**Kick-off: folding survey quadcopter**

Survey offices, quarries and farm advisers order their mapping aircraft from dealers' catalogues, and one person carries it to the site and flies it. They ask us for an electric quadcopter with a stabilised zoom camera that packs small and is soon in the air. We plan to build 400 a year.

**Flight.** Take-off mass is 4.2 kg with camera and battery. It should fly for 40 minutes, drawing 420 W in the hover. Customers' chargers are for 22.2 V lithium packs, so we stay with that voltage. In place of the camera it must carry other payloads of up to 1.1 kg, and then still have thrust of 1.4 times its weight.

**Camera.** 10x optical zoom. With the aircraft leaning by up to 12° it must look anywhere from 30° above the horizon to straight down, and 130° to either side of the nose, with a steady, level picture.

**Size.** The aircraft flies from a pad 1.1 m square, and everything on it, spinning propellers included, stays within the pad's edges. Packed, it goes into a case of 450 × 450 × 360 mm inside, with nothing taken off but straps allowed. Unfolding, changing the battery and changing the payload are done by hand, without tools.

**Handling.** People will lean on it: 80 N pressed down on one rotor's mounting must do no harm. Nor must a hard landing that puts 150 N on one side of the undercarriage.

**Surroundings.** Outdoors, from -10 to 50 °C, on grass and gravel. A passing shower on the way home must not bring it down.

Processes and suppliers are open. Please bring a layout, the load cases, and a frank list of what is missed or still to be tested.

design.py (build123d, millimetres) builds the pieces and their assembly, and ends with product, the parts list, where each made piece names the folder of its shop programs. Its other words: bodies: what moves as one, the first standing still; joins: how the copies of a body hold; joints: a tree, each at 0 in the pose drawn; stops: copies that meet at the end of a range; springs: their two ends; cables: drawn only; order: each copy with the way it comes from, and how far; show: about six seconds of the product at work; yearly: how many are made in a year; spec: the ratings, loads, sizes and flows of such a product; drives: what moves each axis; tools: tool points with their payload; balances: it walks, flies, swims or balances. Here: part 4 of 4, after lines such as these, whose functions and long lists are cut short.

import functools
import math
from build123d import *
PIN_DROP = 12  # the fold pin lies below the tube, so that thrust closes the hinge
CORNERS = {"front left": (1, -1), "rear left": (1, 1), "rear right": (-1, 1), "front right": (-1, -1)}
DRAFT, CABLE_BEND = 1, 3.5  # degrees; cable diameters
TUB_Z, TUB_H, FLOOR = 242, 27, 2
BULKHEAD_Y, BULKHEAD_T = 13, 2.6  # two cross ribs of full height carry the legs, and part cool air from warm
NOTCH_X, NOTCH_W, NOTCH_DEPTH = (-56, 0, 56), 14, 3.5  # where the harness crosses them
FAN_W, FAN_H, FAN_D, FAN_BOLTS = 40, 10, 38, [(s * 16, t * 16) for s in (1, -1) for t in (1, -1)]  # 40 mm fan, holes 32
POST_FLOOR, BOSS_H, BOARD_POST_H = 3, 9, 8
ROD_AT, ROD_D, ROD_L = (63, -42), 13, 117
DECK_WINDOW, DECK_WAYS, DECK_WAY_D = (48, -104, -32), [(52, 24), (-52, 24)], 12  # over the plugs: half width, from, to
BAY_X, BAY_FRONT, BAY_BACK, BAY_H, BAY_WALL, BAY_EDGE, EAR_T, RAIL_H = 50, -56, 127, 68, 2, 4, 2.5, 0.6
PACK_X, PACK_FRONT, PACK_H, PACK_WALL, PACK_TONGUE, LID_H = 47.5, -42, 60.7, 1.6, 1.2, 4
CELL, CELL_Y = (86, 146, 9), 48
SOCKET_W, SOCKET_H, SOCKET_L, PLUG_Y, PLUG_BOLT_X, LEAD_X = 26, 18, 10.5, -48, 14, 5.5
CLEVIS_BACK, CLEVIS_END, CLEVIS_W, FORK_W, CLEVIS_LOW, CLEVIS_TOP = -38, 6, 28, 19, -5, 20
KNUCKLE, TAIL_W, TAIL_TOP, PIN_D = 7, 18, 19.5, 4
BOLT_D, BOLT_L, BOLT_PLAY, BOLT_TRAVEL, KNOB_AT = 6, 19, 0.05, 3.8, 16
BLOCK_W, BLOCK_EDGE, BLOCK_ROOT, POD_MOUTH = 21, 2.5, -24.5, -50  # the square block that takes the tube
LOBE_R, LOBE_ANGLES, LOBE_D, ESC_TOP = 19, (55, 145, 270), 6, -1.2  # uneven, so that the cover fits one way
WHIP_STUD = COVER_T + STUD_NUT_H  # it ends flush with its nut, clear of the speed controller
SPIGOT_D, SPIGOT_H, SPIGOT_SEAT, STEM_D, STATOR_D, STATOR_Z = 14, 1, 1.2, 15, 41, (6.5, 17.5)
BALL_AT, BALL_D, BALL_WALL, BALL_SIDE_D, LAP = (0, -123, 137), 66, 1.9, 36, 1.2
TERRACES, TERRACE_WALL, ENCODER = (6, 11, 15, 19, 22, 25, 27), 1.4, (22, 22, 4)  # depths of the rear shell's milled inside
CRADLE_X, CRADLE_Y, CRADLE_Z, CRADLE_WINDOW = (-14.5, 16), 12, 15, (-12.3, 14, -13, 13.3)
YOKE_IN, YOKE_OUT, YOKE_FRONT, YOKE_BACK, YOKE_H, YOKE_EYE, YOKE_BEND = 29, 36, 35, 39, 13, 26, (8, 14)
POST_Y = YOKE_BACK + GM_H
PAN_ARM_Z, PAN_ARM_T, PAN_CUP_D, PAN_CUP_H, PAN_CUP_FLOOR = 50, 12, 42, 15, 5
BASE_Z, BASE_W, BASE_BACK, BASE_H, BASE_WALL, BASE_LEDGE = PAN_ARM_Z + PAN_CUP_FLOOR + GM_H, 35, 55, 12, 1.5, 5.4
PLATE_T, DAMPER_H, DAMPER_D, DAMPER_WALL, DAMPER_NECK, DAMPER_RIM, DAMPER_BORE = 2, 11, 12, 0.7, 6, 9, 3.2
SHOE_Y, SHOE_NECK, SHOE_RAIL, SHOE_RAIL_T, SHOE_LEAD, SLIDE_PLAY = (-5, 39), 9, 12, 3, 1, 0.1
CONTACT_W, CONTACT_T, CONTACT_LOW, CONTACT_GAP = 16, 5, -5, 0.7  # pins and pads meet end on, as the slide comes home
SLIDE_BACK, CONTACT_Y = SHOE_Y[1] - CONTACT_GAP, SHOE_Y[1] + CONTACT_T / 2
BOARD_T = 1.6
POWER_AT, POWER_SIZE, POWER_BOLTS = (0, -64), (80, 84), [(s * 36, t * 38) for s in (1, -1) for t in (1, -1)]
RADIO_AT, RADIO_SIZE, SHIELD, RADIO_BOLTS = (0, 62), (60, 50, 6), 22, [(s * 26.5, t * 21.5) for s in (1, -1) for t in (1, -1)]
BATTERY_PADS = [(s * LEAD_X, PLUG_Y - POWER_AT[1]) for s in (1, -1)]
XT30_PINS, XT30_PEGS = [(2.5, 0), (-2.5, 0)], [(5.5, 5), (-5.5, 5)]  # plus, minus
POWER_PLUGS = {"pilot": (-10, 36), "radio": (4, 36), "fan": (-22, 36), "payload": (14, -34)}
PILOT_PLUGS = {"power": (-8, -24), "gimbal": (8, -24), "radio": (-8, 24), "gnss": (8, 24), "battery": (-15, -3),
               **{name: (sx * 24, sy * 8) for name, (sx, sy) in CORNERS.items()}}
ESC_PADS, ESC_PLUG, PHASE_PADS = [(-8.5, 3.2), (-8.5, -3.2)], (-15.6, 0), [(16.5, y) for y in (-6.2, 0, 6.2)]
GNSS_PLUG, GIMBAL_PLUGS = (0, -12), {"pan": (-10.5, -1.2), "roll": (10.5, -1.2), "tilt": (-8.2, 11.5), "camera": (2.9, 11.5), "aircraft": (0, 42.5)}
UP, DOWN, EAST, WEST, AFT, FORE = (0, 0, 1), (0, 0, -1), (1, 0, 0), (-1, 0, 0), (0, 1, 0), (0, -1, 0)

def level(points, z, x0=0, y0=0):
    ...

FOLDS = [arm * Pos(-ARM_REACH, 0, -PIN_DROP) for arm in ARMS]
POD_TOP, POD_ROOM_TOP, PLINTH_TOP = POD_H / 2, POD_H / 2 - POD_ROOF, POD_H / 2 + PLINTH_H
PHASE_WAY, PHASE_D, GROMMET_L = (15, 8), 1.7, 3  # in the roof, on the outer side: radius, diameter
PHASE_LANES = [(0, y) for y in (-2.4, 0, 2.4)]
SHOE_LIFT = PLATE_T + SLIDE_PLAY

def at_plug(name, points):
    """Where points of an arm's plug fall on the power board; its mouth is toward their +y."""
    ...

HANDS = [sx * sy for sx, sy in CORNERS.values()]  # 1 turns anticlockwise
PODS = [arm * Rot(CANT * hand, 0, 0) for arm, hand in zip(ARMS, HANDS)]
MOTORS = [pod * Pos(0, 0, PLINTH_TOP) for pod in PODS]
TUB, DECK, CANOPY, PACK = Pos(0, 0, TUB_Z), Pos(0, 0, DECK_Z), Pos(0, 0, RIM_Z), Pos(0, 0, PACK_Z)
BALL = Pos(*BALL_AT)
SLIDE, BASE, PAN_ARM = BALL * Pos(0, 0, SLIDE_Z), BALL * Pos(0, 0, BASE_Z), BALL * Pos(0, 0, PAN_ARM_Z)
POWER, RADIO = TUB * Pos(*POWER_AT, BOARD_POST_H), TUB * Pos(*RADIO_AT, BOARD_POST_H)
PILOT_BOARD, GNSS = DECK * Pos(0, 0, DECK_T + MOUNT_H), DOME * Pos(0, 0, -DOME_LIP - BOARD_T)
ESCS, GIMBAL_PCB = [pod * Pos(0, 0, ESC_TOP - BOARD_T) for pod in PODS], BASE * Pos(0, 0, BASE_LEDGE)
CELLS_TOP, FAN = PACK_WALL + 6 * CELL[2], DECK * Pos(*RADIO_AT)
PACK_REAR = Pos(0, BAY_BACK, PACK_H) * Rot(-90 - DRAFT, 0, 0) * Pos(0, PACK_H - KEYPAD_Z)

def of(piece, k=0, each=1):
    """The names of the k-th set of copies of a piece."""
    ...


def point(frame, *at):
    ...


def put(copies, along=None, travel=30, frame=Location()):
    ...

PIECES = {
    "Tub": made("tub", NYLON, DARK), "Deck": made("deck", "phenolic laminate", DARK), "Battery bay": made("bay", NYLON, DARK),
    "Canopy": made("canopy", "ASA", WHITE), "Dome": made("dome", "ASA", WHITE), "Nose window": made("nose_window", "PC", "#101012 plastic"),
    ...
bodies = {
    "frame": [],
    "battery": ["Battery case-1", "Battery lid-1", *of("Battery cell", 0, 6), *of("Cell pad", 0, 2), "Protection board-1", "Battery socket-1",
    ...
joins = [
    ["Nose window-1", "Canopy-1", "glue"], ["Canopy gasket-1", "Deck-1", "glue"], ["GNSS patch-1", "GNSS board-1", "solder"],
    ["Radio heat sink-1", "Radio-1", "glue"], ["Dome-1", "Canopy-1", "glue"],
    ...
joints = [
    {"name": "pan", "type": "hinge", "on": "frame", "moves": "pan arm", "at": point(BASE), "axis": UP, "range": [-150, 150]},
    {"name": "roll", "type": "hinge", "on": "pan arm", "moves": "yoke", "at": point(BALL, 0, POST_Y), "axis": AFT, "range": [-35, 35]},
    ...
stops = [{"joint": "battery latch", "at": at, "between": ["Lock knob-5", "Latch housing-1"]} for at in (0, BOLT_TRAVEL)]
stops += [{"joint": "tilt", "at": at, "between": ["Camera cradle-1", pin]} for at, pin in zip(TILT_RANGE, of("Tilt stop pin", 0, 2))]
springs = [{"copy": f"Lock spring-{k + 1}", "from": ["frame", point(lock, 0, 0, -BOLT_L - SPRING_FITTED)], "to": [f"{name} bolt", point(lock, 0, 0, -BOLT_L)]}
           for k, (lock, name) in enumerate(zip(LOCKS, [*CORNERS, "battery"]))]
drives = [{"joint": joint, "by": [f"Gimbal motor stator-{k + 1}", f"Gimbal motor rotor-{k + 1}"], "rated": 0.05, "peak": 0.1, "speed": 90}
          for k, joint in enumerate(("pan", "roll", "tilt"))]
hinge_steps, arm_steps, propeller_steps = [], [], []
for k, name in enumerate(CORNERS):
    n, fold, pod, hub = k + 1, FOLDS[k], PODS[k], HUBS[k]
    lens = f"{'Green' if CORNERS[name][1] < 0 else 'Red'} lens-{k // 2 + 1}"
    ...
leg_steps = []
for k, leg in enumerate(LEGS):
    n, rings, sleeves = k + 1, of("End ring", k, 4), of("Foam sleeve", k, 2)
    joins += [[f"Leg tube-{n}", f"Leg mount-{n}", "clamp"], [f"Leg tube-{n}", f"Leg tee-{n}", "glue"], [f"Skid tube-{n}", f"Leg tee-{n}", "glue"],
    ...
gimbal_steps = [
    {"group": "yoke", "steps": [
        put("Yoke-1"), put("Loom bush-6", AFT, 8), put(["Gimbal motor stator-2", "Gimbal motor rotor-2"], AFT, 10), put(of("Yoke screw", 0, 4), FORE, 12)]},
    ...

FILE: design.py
order = [
    put("Tub-1"), put(of("Tub insert", 0, 14), DOWN, 10),
    put(of("Leg mount", 0, 2), DOWN, 10), put(of("Leg mount screw", 0, 8), DOWN, 12),
    {"group": "shoe", "steps": [put("Payload shoe-1"), put("Shoe contacts-1", AFT, 10), put(of("Contact screw", 0, 2), AFT, 12)]},
    put("@shoe", DOWN, 10), put(of("Shoe screw", 0, 4), UP, 40), put(of("Hold-down strip", 0, 2), DOWN, 5),
    put("Battery plug-1", DOWN, 10), put(of("Plug screw", 0, 2), UP, 40), put(of("Rod antenna", 0, 2), DOWN, 10),
    put(["Antenna nut-4", "Antenna nut-5"], UP, 30),
    put(["Power board-1", "Radio-1"], UP, 30), put(of("Board screw", 0, 8), UP, 30), put("Radio heat sink-1", UP, 20),
    {"group": "battery latch", "steps": [put("Latch housing-1"), put("Lock spring-5", DOWN, 30), put("Lock bolt-5", DOWN, 20), put("Lock knob-5", AFT, 12)]},
    put("@battery latch", UP, 35),
    *hinge_steps, *arm_steps,
    {"group": "deck", "steps": [put("Deck-1"), put(of("Rubber mount", 0, 4), UP, 10), put(of("Mount screw", 0, 4), DOWN, 10),
                                put("Flight controller-1", UP, 10), put(of("Mount screw", 1, 4), UP, 10),
                                put("Fan-1", UP, 10), put(of("Fan screw", 0, 4), DOWN, 20), put(of("Fan nut", 0, 4), UP, 8)]},
    put("@deck", UP, 10), put(of("Deck screw", 0, 16), UP, 12), put("Canopy gasket-1", UP, 20),
    {"group": "receiver", "steps": [put("GNSS board-1"), put("GNSS patch-1", UP, 10)]},
    {"group": "canopy", "steps": [put("Canopy-1"), put(of("Canopy insert", 0, 4), DOWN, 10), put("Nose window-1", FORE, 40), put("Dome-1", UP, 10),
                                  put("@receiver", DOWN, 55), put(of("Dome screw", 0, 3), DOWN, 55)]},
    put("@canopy", UP, 30), put(of("Canopy screw", 0, 4), DOWN, 40),
    put("Battery bay-1", DOWN, 30), put(of("Bay screw", 0, 6), DOWN, 12), *leg_steps, *gimbal_steps,
    {"group": "battery lid", "steps": [put("Battery lid-1"), put("Battery breather-1", DOWN, 8)]},
    {"group": "battery", "steps": [
        put("Battery case-1"), put("Battery keypad-1", AFT, 30),
        *(put(c, UP, 65) for c in (*of("Battery cell", 0, 6), of("Cell pad", 0, 2), "Protection board-1", "Battery socket-1")), put("@battery lid", UP, 10)]},
    {**put("@battery", AFT, 180), "aside": {c: [0, 0, BOLT_TRAVEL] for c in bodies["battery bolt"]}}, *propeller_steps,
]


def lead(d, finish, *legs):
    """A cable along (body, frame, corners), each corner rounded."""
    corners = [(body, (frame * Pos(*c)).position) for body, frame, places in legs for c in places]
    runs = [(b - a).normalized() for (_, a), (_, b) in zip(corners, corners[1:])]
    through = [(*corners[0], runs[0])]
    for (body, at), u, v in zip(corners[1:], runs, runs[1:]):
        reach = CABLE_BEND * d * math.tan(math.radians(u.get_angle(v)) / 2)
        through += [(body, at - u * reach, u), (body, at + v * reach, v)] if reach > 0.1 else [(body, at, v)]
    through.append((*corners[-1], runs[-1]))
    return {"d": d, "finish": finish, "through": [[body, [round(c, 2) for c in at], [round(c, 3) for c in along]] for body, at, along in through]}

# Rails
#   22.2 V, 19 A hovering, 45 A lasting, 100 A at most: six cells (140 A) > protection module (120 A) > keyed plug (120 A) > 6 mm2 leads > shunts on the
#     power board > an XT30 plug for each arm. While it feeds a flight, the module opens only on a short circuit (300 A); overload, heat and low
#     cells it reports by SMBus. The key on the pack switches it off; the radio's stop command drops the four throttles; a lost link starts a landing.
#   5 V, 3 A: converter on the power board > flight controller (own 3.3 V) > GNSS board with compass (own 3.3 V).
#   12 V, 3 A, for the link: its own converter > radio, 0.5 A; and > fuse > fan, 0.1 A.
#   12 V, 4 A, for the payload, 3.4 A at most: fuse > its own converter, proof against shorts > two 2 A pins a pole > two 3 A shoe contacts a pole >
#     four 1 A pins a pole > gimbal board (own 3.3 V) > camera.
# Loads
#   Four rotor motors, 14 A rated, 25 A peak: the speed controller in each pod (60 V, 100 A switches), by three 1 mm2 phase leads. Each controller has
#     a 1.5 mm2 pair from the power board and a throttle lead from the flight controller, holds the current to 25 A by its shunt, senses the rotor by
#     back EMF, and carries the navigation light. Soldered joints are varnished afterwards.
#   Pan, roll and tilt motors, 1 A peak, with their encoders: three 2.5 A bridges on the gimbal board, by one loom each through the hollow shafts.
#   Zoom camera, video encoder and camera IMU: a loom of their own, through all three shafts. The encoder records, and two twisted pairs of
#     Ethernet carry pictures, zoom and shutter by the gimbal board and the shoe to the radio.
#   Pack gauge and its last-mating contact: a lead to the flight controller, which sounds its buzzer and won't arm unless the pack is latched home.
#   Five antennas: coaxial leads from the radio. The patch is soldered to the GNSS board. There are no brakes.
RED_WIRE, BLACK_WIRE, GREY_WIRE = "#b3261e plastic", "black rubber", "#8a8a8e plastic"
PAIR_D, LOOM_D, FINE_D, RIBBON_D, BRAID_D = 2.4, 1.6, 1.1, 0.8, 1.5
PORT_Z, PLUG_Z, PIN_Z = BOARD_T + 2.2, BOARD_T + 1.5, BOARD_T + 3  # where a lead meets its contacts: in a port, a lying and an upright plug
LOW_Z, HIGH_Z, NOTCH_Z, PAST_RIB = FLOOR + 2.8, TUB_H - 4.7, TUB_H - NOTCH_DEPTH / 2, BULKHEAD_Y + 5.3
SERVICE_LOOPS = {-1: [(26, -112), (44, -112), (46, -83)], 1: [(71, 42), (36, 50), (40, 78)]}  # front, rear
GNSS_LOOP = [(38, 36, 18), (38, 102, 27)]  # over the deck, beside the fan: the canopy lifts far enough for a hand to reach the plug
cables = [lead(4.2, colour, ("frame", POWER, [(*at, -BOARD_POST_H), (*at, BOARD_T)])) for at, colour in zip(BATTERY_PADS, (RED_WIRE, BLACK_WIRE))]


def in_tub(*points):
    return "frame", TUB, points


def along_arm(k, high, y, z, *end):
    """From a loop in the tub, with 28 of slack, to the pod. A braided sleeve bundles the four leads and the socket's grommet grips them:
    the fold draws 23 out along the clevis's open channel, and unfolding pushes it back."""
    name, (sx, sy) = list(CORNERS.items())[k]
    return (in_tub(*[(sx * u, v, high) for u, v in SERVICE_LOOPS[sy]]), ("frame", FOLDS[k], [(CLEVIS_BACK + 4, y, PIN_DROP + z)]),
            (f"{name} arm", FOLDS[k], [(-KNUCKLE, y, PIN_DROP + z)]), (f"{name} arm", PODS[k], [(POD_MOUTH - 10, y, z), *end]))


def from_plug(name, reach, aside=0):
    x, y = PILOT_PLUGS[name]
    out = Vector(math.copysign(1, x), 0) if name in CORNERS else Vector(0, math.copysign(1, y))
    return "frame", PILOT_BOARD, [tuple(Vector(x + aside, y, PLUG_Z) + out * far) for far in (2, reach)]


def from_power(name, high):
    return "frame", POWER, [(*POWER_PLUGS[name], PIN_Z), (*POWER_PLUGS[name], high - BOARD_POST_H)]


def from_radio(sx, y):
    return "frame", RADIO, [(sx * SHIELD, y, PORT_Z), (sx * (SHIELD + 12), y, PORT_Z)]


def over_ribs(x, way=1):
    """Through the notches of both bulkheads, aft or forward."""
    return in_tub((x, -way * PAST_RIB, NOTCH_Z), (x, way * PAST_RIB, NOTCH_Z))


def to_shoe(x, *before):
    return in_tub(*before, (x, BALL_AT[1] + CONTACT_Y, LOW_Z), (x, BALL_AT[1] + CONTACT_Y, -1))


for k, (name, (sx, sy)) in enumerate(CORNERS.items()):
    for (across, _), (x1, y1), colour, high in zip(XT30_PINS, ESC_PADS, (RED_WIRE, BLACK_WIRE), (20, 17.5)):
        lane, out = math.copysign(1.4, y1), (27 if sy < 0 else 33 + sx * across / 2)
        plug = level(at_plug(name, [(across, 8), (across, out)]), BOARD_T + 2.6)
        cables.append(lead(PAIR_D, colour, ("frame", POWER, plug), *[over_ribs(plug[1][0])] * (sy > 0),
                           *along_arm(k, high, lane, 1, (-40, lane, 3.4), (-22, lane, 3.6), (x1 - 3, y1, 4.1), (x1, y1, ESC_TOP))))
    down = [(sx * DECK_WAYS[0][0], DECK_WAYS[0][1], z) for z in (42, HIGH_Z)] if sy > 0 else [(sx * 30, -56, 42), (sx * 26, -90, HIGH_Z)]
    cables.append(lead(FINE_D, GREY_WIRE, from_plug(name, 14), in_tub(*down),
                       *along_arm(k, HIGH_Z, -1, -2, (-30, -0.5, -0.6), (ESC_PLUG[0] - 2, 0, ESC_TOP + 1.5))))
    for (x, y), (u, v) in zip(PHASE_PADS, PHASE_LANES):
        lane = (PHASE_WAY[0] + u, v)
        cables.append(lead(PHASE_D, BLACK_WIRE, (f"{name} arm", PODS[k], [(x, y, ESC_TOP), (*lane, POD_ROOM_TOP - 0.5), (*lane, PLINTH_TOP + STATOR_Z[0])])))
    if k:
        before = [in_tub((sx * 50, 28, 13))] if sy > 0 else [over_ribs(sx * 53, -1), in_tub((sx * 20, -92, HIGH_Z))]
        cables.append(lead(FINE_D, BLACK_WIRE, from_radio(sx, 14 * (sy > 0)), *before,
                           *along_arm(k, 15.3, 1, -2, (-40, 1, -1), (-26, 0, 2.4), (0, 0, 2.6), (0, 0, WHIP_STUD - POD_TOP))))
for sx in (1, -1):
    cables.append(lead(FINE_D, BLACK_WIRE, from_radio(sx, -14), over_ribs(sx * 51, -1), in_tub(*[(sx * ROD_AT[0], ROD_AT[1], z) for z in (NOTCH_Z, 6)])))

body, frame, ends = from_plug("power", 22)
nose, gauge = POWER_AT[1] - POWER_SIZE[1] / 2 - 5.5, PILOT_PLUGS["battery"]
cables += [
    lead(LOOM_D, GREY_WIRE, from_power("pilot", 21), in_tub((PILOT_PLUGS["power"][0], -46, 21)), (body, frame, ends[::-1])),
    lead(LOOM_D, RED_WIRE, from_power("radio", NOTCH_Z), over_ribs(4), ("frame", RADIO, [(4, -SHIELD - 8, PORT_Z), (4, -SHIELD, PORT_Z)])),
    lead(FINE_D, RED_WIRE, from_power("fan", HIGH_Z), in_tub((-22, -42, HIGH_Z), (-22, -42, 33), (-10, -30, 33), (-10, RADIO_AT[1] - FAN_W / 2, 33))),
    lead(LOOM_D, RED_WIRE, from_power("payload", HIGH_Z), to_shoe(0, (0, nose, HIGH_Z), (0, nose, LOW_Z))),
    lead(FINE_D, GREY_WIRE, from_plug("gimbal", 24), to_shoe(2, (2, -92, HIGH_Z), (2, nose, HIGH_Z), (2, nose, LOW_Z))),
    lead(FINE_D, BLACK_WIRE, ("frame", RADIO, [(-13, -SHIELD, PORT_Z), (-13, -SHIELD - 6, PORT_Z)]), over_ribs(-4, -1),
         to_shoe(-2, (-4, -PAST_RIB, LOW_Z), (-9.7, -34, LOW_Z), (-9.7, -62, LOW_Z), (-2, -72, LOW_Z))),
    lead(FINE_D, GREY_WIRE, from_plug("radio", 12), in_tub((-49.5, 25.5, 42), (-49.5, 25.5, HIGH_Z)), ("frame", RADIO, [(-26, -10, 12), (-26, -10, BOARD_T)])),
    lead(FINE_D, GREY_WIRE, in_tub((0, PLUG_Y, 0), (0, PLUG_Y, LOW_Z), (0, -PAST_RIB, LOW_Z), (0, -PAST_RIB, 23.5), (gauge[0], -38, 23.5)),
         ("frame", PILOT_BOARD, [(gauge[0], -38, 13), (*gauge, 13), (*gauge, PIN_Z)])),
]
for x, colour in ((1, RED_WIRE), (-1, BLACK_WIRE)):
    cables.append(lead(FINE_D, colour, from_plug("gnss", 12 - x, x), ("frame", DECK * Pos(x, -x, x), GNSS_LOOP),
                       ("frame", GNSS, [(GNSS_PLUG[0] + x, GNSS_PLUG[1], z) for z in (x - 14, -3)])))
    # a loop of soft silicone ribbon between the damper plates, so that the dampers alone carry the gimbal
    y, low = GIMBAL_PLUGS["aircraft"][1], 2.3 - DAMPER_H
    cables.append(lead(RIBBON_D, colour, ("frame", SLIDE, [(x, SLIDE_BACK - CONTACT_T, -3), (x, 16, -3), (x, 16, low), (x, y, low)]),
                       ("frame", GIMBAL_PCB, [(x, y, PIN_Z)])))

# gimbal looms of loose 0.5 silicone cores, which twist freely: down the pan shaft, along the arm and the post, through the roll shaft and round the yoke
shelf, back, groove_x, groove_y = PAN_ARM_Z + 1.2, POST_Y + 5.6, YOKE_OUT - 1.6, YOKE_BACK - 1.75
cables.append(lead(FINE_D, BLACK_WIRE, ("frame", GIMBAL_PCB, [(-8.5, -1.2, PLUG_Z), (-1.55, -1.2, PLUG_Z), (-1.55, -1.2, -BASE_LEDGE - 2)])))
cables.append(lead(FINE_D, BLACK_WIRE, ("frame", GIMBAL_PCB, [(8.5, -1.2, PLUG_Z), (0, -1.2, PLUG_Z), (0, -1.2, -BASE_LEDGE)]),
                   ("pan arm", BALL, [(0, -1.2, shelf), (0, back, shelf), (0, back, -1.95), (0, POST_Y - 2, -1.95)])))
notch_x, encoder_y = CRADLE_WINDOW[0] - 1.5, TERRACES[-1] - ENCODER[2]
# the encoder's three leads lie in loops behind the zoom block, so that they are plugged with the rear shell off
port_y, edge, imu_z = encoder_y + 1, ENCODER[0] / 2, CRADLE_Z + 1.2
LOOM_LOOP = [(notch_x, 16, 0), (notch_x, 16, -15.5), (2, 16, -15.5), (2, port_y, -15.5), (-edge - 4, port_y, -12.5),
             (-edge - 4, encoder_y - 3, 0), (1 - edge, encoder_y, 0)]
IMU_LOOP = [(0, 19.5, imu_z), (edge + 4, 19.5, 14), (edge + 4, 19.5, -9), (edge + 4, port_y, -9), (edge + 4, port_y, 9), (edge, port_y, 9)]
VIDEO_LOOP = [(-8, 19, 9), (-8, 21, 8), (-8, 21, -12), (8, 21, -12), (8, 21, 8), (8, encoder_y, 9)]
for s, plug, last in ((1, "tilt", [("yoke", BALL, [(groove_x, 1.95, 0), (YOKE_IN - 2, 1.95, 0)])]),
                      (-1, "camera", [("yoke", BALL, [(-groove_x, 0, 0), (-YOKE_IN + 2, 0, 0)]),
                                      ("camera", BALL, [(notch_x, 0, 0), *LOOM_LOOP])])):
    (x0, y0), x, z = GIMBAL_PLUGS[plug], -s * 1.25, s * 0.6
    cables.append(lead(FINE_D, BLACK_WIRE, ("frame", GIMBAL_PCB, [(x0, y0 - 2, PLUG_Z), (x0, y0 - 5.5, PLUG_Z), (x, 0.6, PLUG_Z), (x, 0.6, -BASE_LEDGE)]),
                       ("pan arm", BALL, [(x, 0.6, shelf), (x, back, shelf), (x, back, z), (x, POST_Y - 1, z)]),
                       ("yoke", BALL, [(x, groove_y, z), (s * (groove_x - 7.2), groove_y, z), (s * groove_x, groove_y - 7.2, z)]), *last))
cables.append(lead(0.6, BLACK_WIRE, ("camera", BALL, [(0, 11.5, imu_z), *IMU_LOOP])))
cables.append(lead(0.6, GREY_WIRE, ("camera", BALL, VIDEO_LOOP)))

# in the pack: flat braid from tab to tab, to the protection module and to the socket
tab_y, tabs = CELL_Y - CELL[1] / 2 - 2.5, [PACK_WALL + (k + 0.5) * CELL[2] for k in range(6)]
cables += [lead(BRAID_D, "copper", ("battery", PACK, [(28 * (-1) ** k, tab_y, z) for z in tabs[k:k + 2]])) for k in range(5)]
for k, z in enumerate(tabs):  # balance leads
    x = 33 * (-1) ** k
    end = [(x, PACK_FRONT + 10, z)] if k < 4 else [(x, PACK_FRONT + 8, z), (x, PACK_FRONT + 8, PACK_WALL + 34)]
    cables.append(lead(0.8, GREY_WIRE, ("battery", PACK, [(x, tab_y, z), *end])))
cables += [
    lead(BRAID_D, BLACK_WIRE, ("battery", PACK, [(-28, tab_y, tabs[0]), (-28, PACK_FRONT + 10, tabs[0])])),
    lead(BRAID_D, BLACK_WIRE, ("battery", PACK, [(-LEAD_X, PACK_FRONT + 8, PACK_WALL + 34), (-LEAD_X, PACK_FRONT + 5, PACK_H - SOCKET_H - 2)])),
    lead(BRAID_D, RED_WIRE, ("battery", PACK, [(-20, tab_y, tabs[5]), (0, tab_y, tabs[5]), (LEAD_X, PACK_FRONT + SOCKET_L, tabs[5])])),
    lead(0.8, GREY_WIRE, ("battery", PACK, [(0, PACK_FRONT + 9, PACK_WALL + 34), (0, PACK_FRONT + 9, PACK_H - SOCKET_H)])),
    lead(0.6, GREY_WIRE, ("battery", PACK * PACK_REAR, [(0, 0, 0), (0, 0, -3.4)]),
         ("battery", PACK, [(0, BAY_BACK - 3.7, CELLS_TOP + 2), (-19, PACK_FRONT + 8, CELLS_TOP + 2), (-19, PACK_FRONT + 8, PACK_WALL + 34)])),
]

product = {
    "name": "Survey quadcopter drone with folding arms and gimbal camera",
    "yearly": 400,
    "pieces": PIECES, "bodies": bodies, "joins": joins, "joints": joints, "stops": stops, "springs": springs, "drives": drives, "cables": cables,
    "order": order,
    "balances": True,
    "tools": [{"on": "Payload shoe-1", "at": point(SLIDE, 0, sum(SHOE_Y) / 2, SHOE_LIFT), "payload_kg": 1.1}],
    "show": [
        {"move": {**{f"{name} spin": 720 * hand for name, hand in zip(CORNERS, HANDS)}, "tilt": 90}, "seconds": 1.5},
        {"move": {**{f"{name} spin": 2160 * hand for name, hand in zip(CORNERS, HANDS)}, "tilt": 30, "pan": 90, "roll": 20}, "seconds": 1.5, "steady": True},
        {"move": {**{f"{name} spin": 3600 * hand for name, hand in zip(CORNERS, HANDS)}, "pan": -90, "roll": -20}, "seconds": 1.5, "steady": True},
        {"move": {**{f"{name} spin": 4320 * hand for name, hand in zip(CORNERS, HANDS)}, "tilt": 0, "pan": 0, "roll": 0}, "seconds": 1.5},
    ],
    "spec": {"grams": 4200, "volts": 22.2, "watts": 420, "run_hours": 0.67, "use": "outdoor", "celsius": [-10, 50],
             "loads": [{"on": f"Pod-{k + 1}", "newtons": 21, "way": UP, "at": point(motor)} for k, motor in enumerate(MOTORS)]},
}
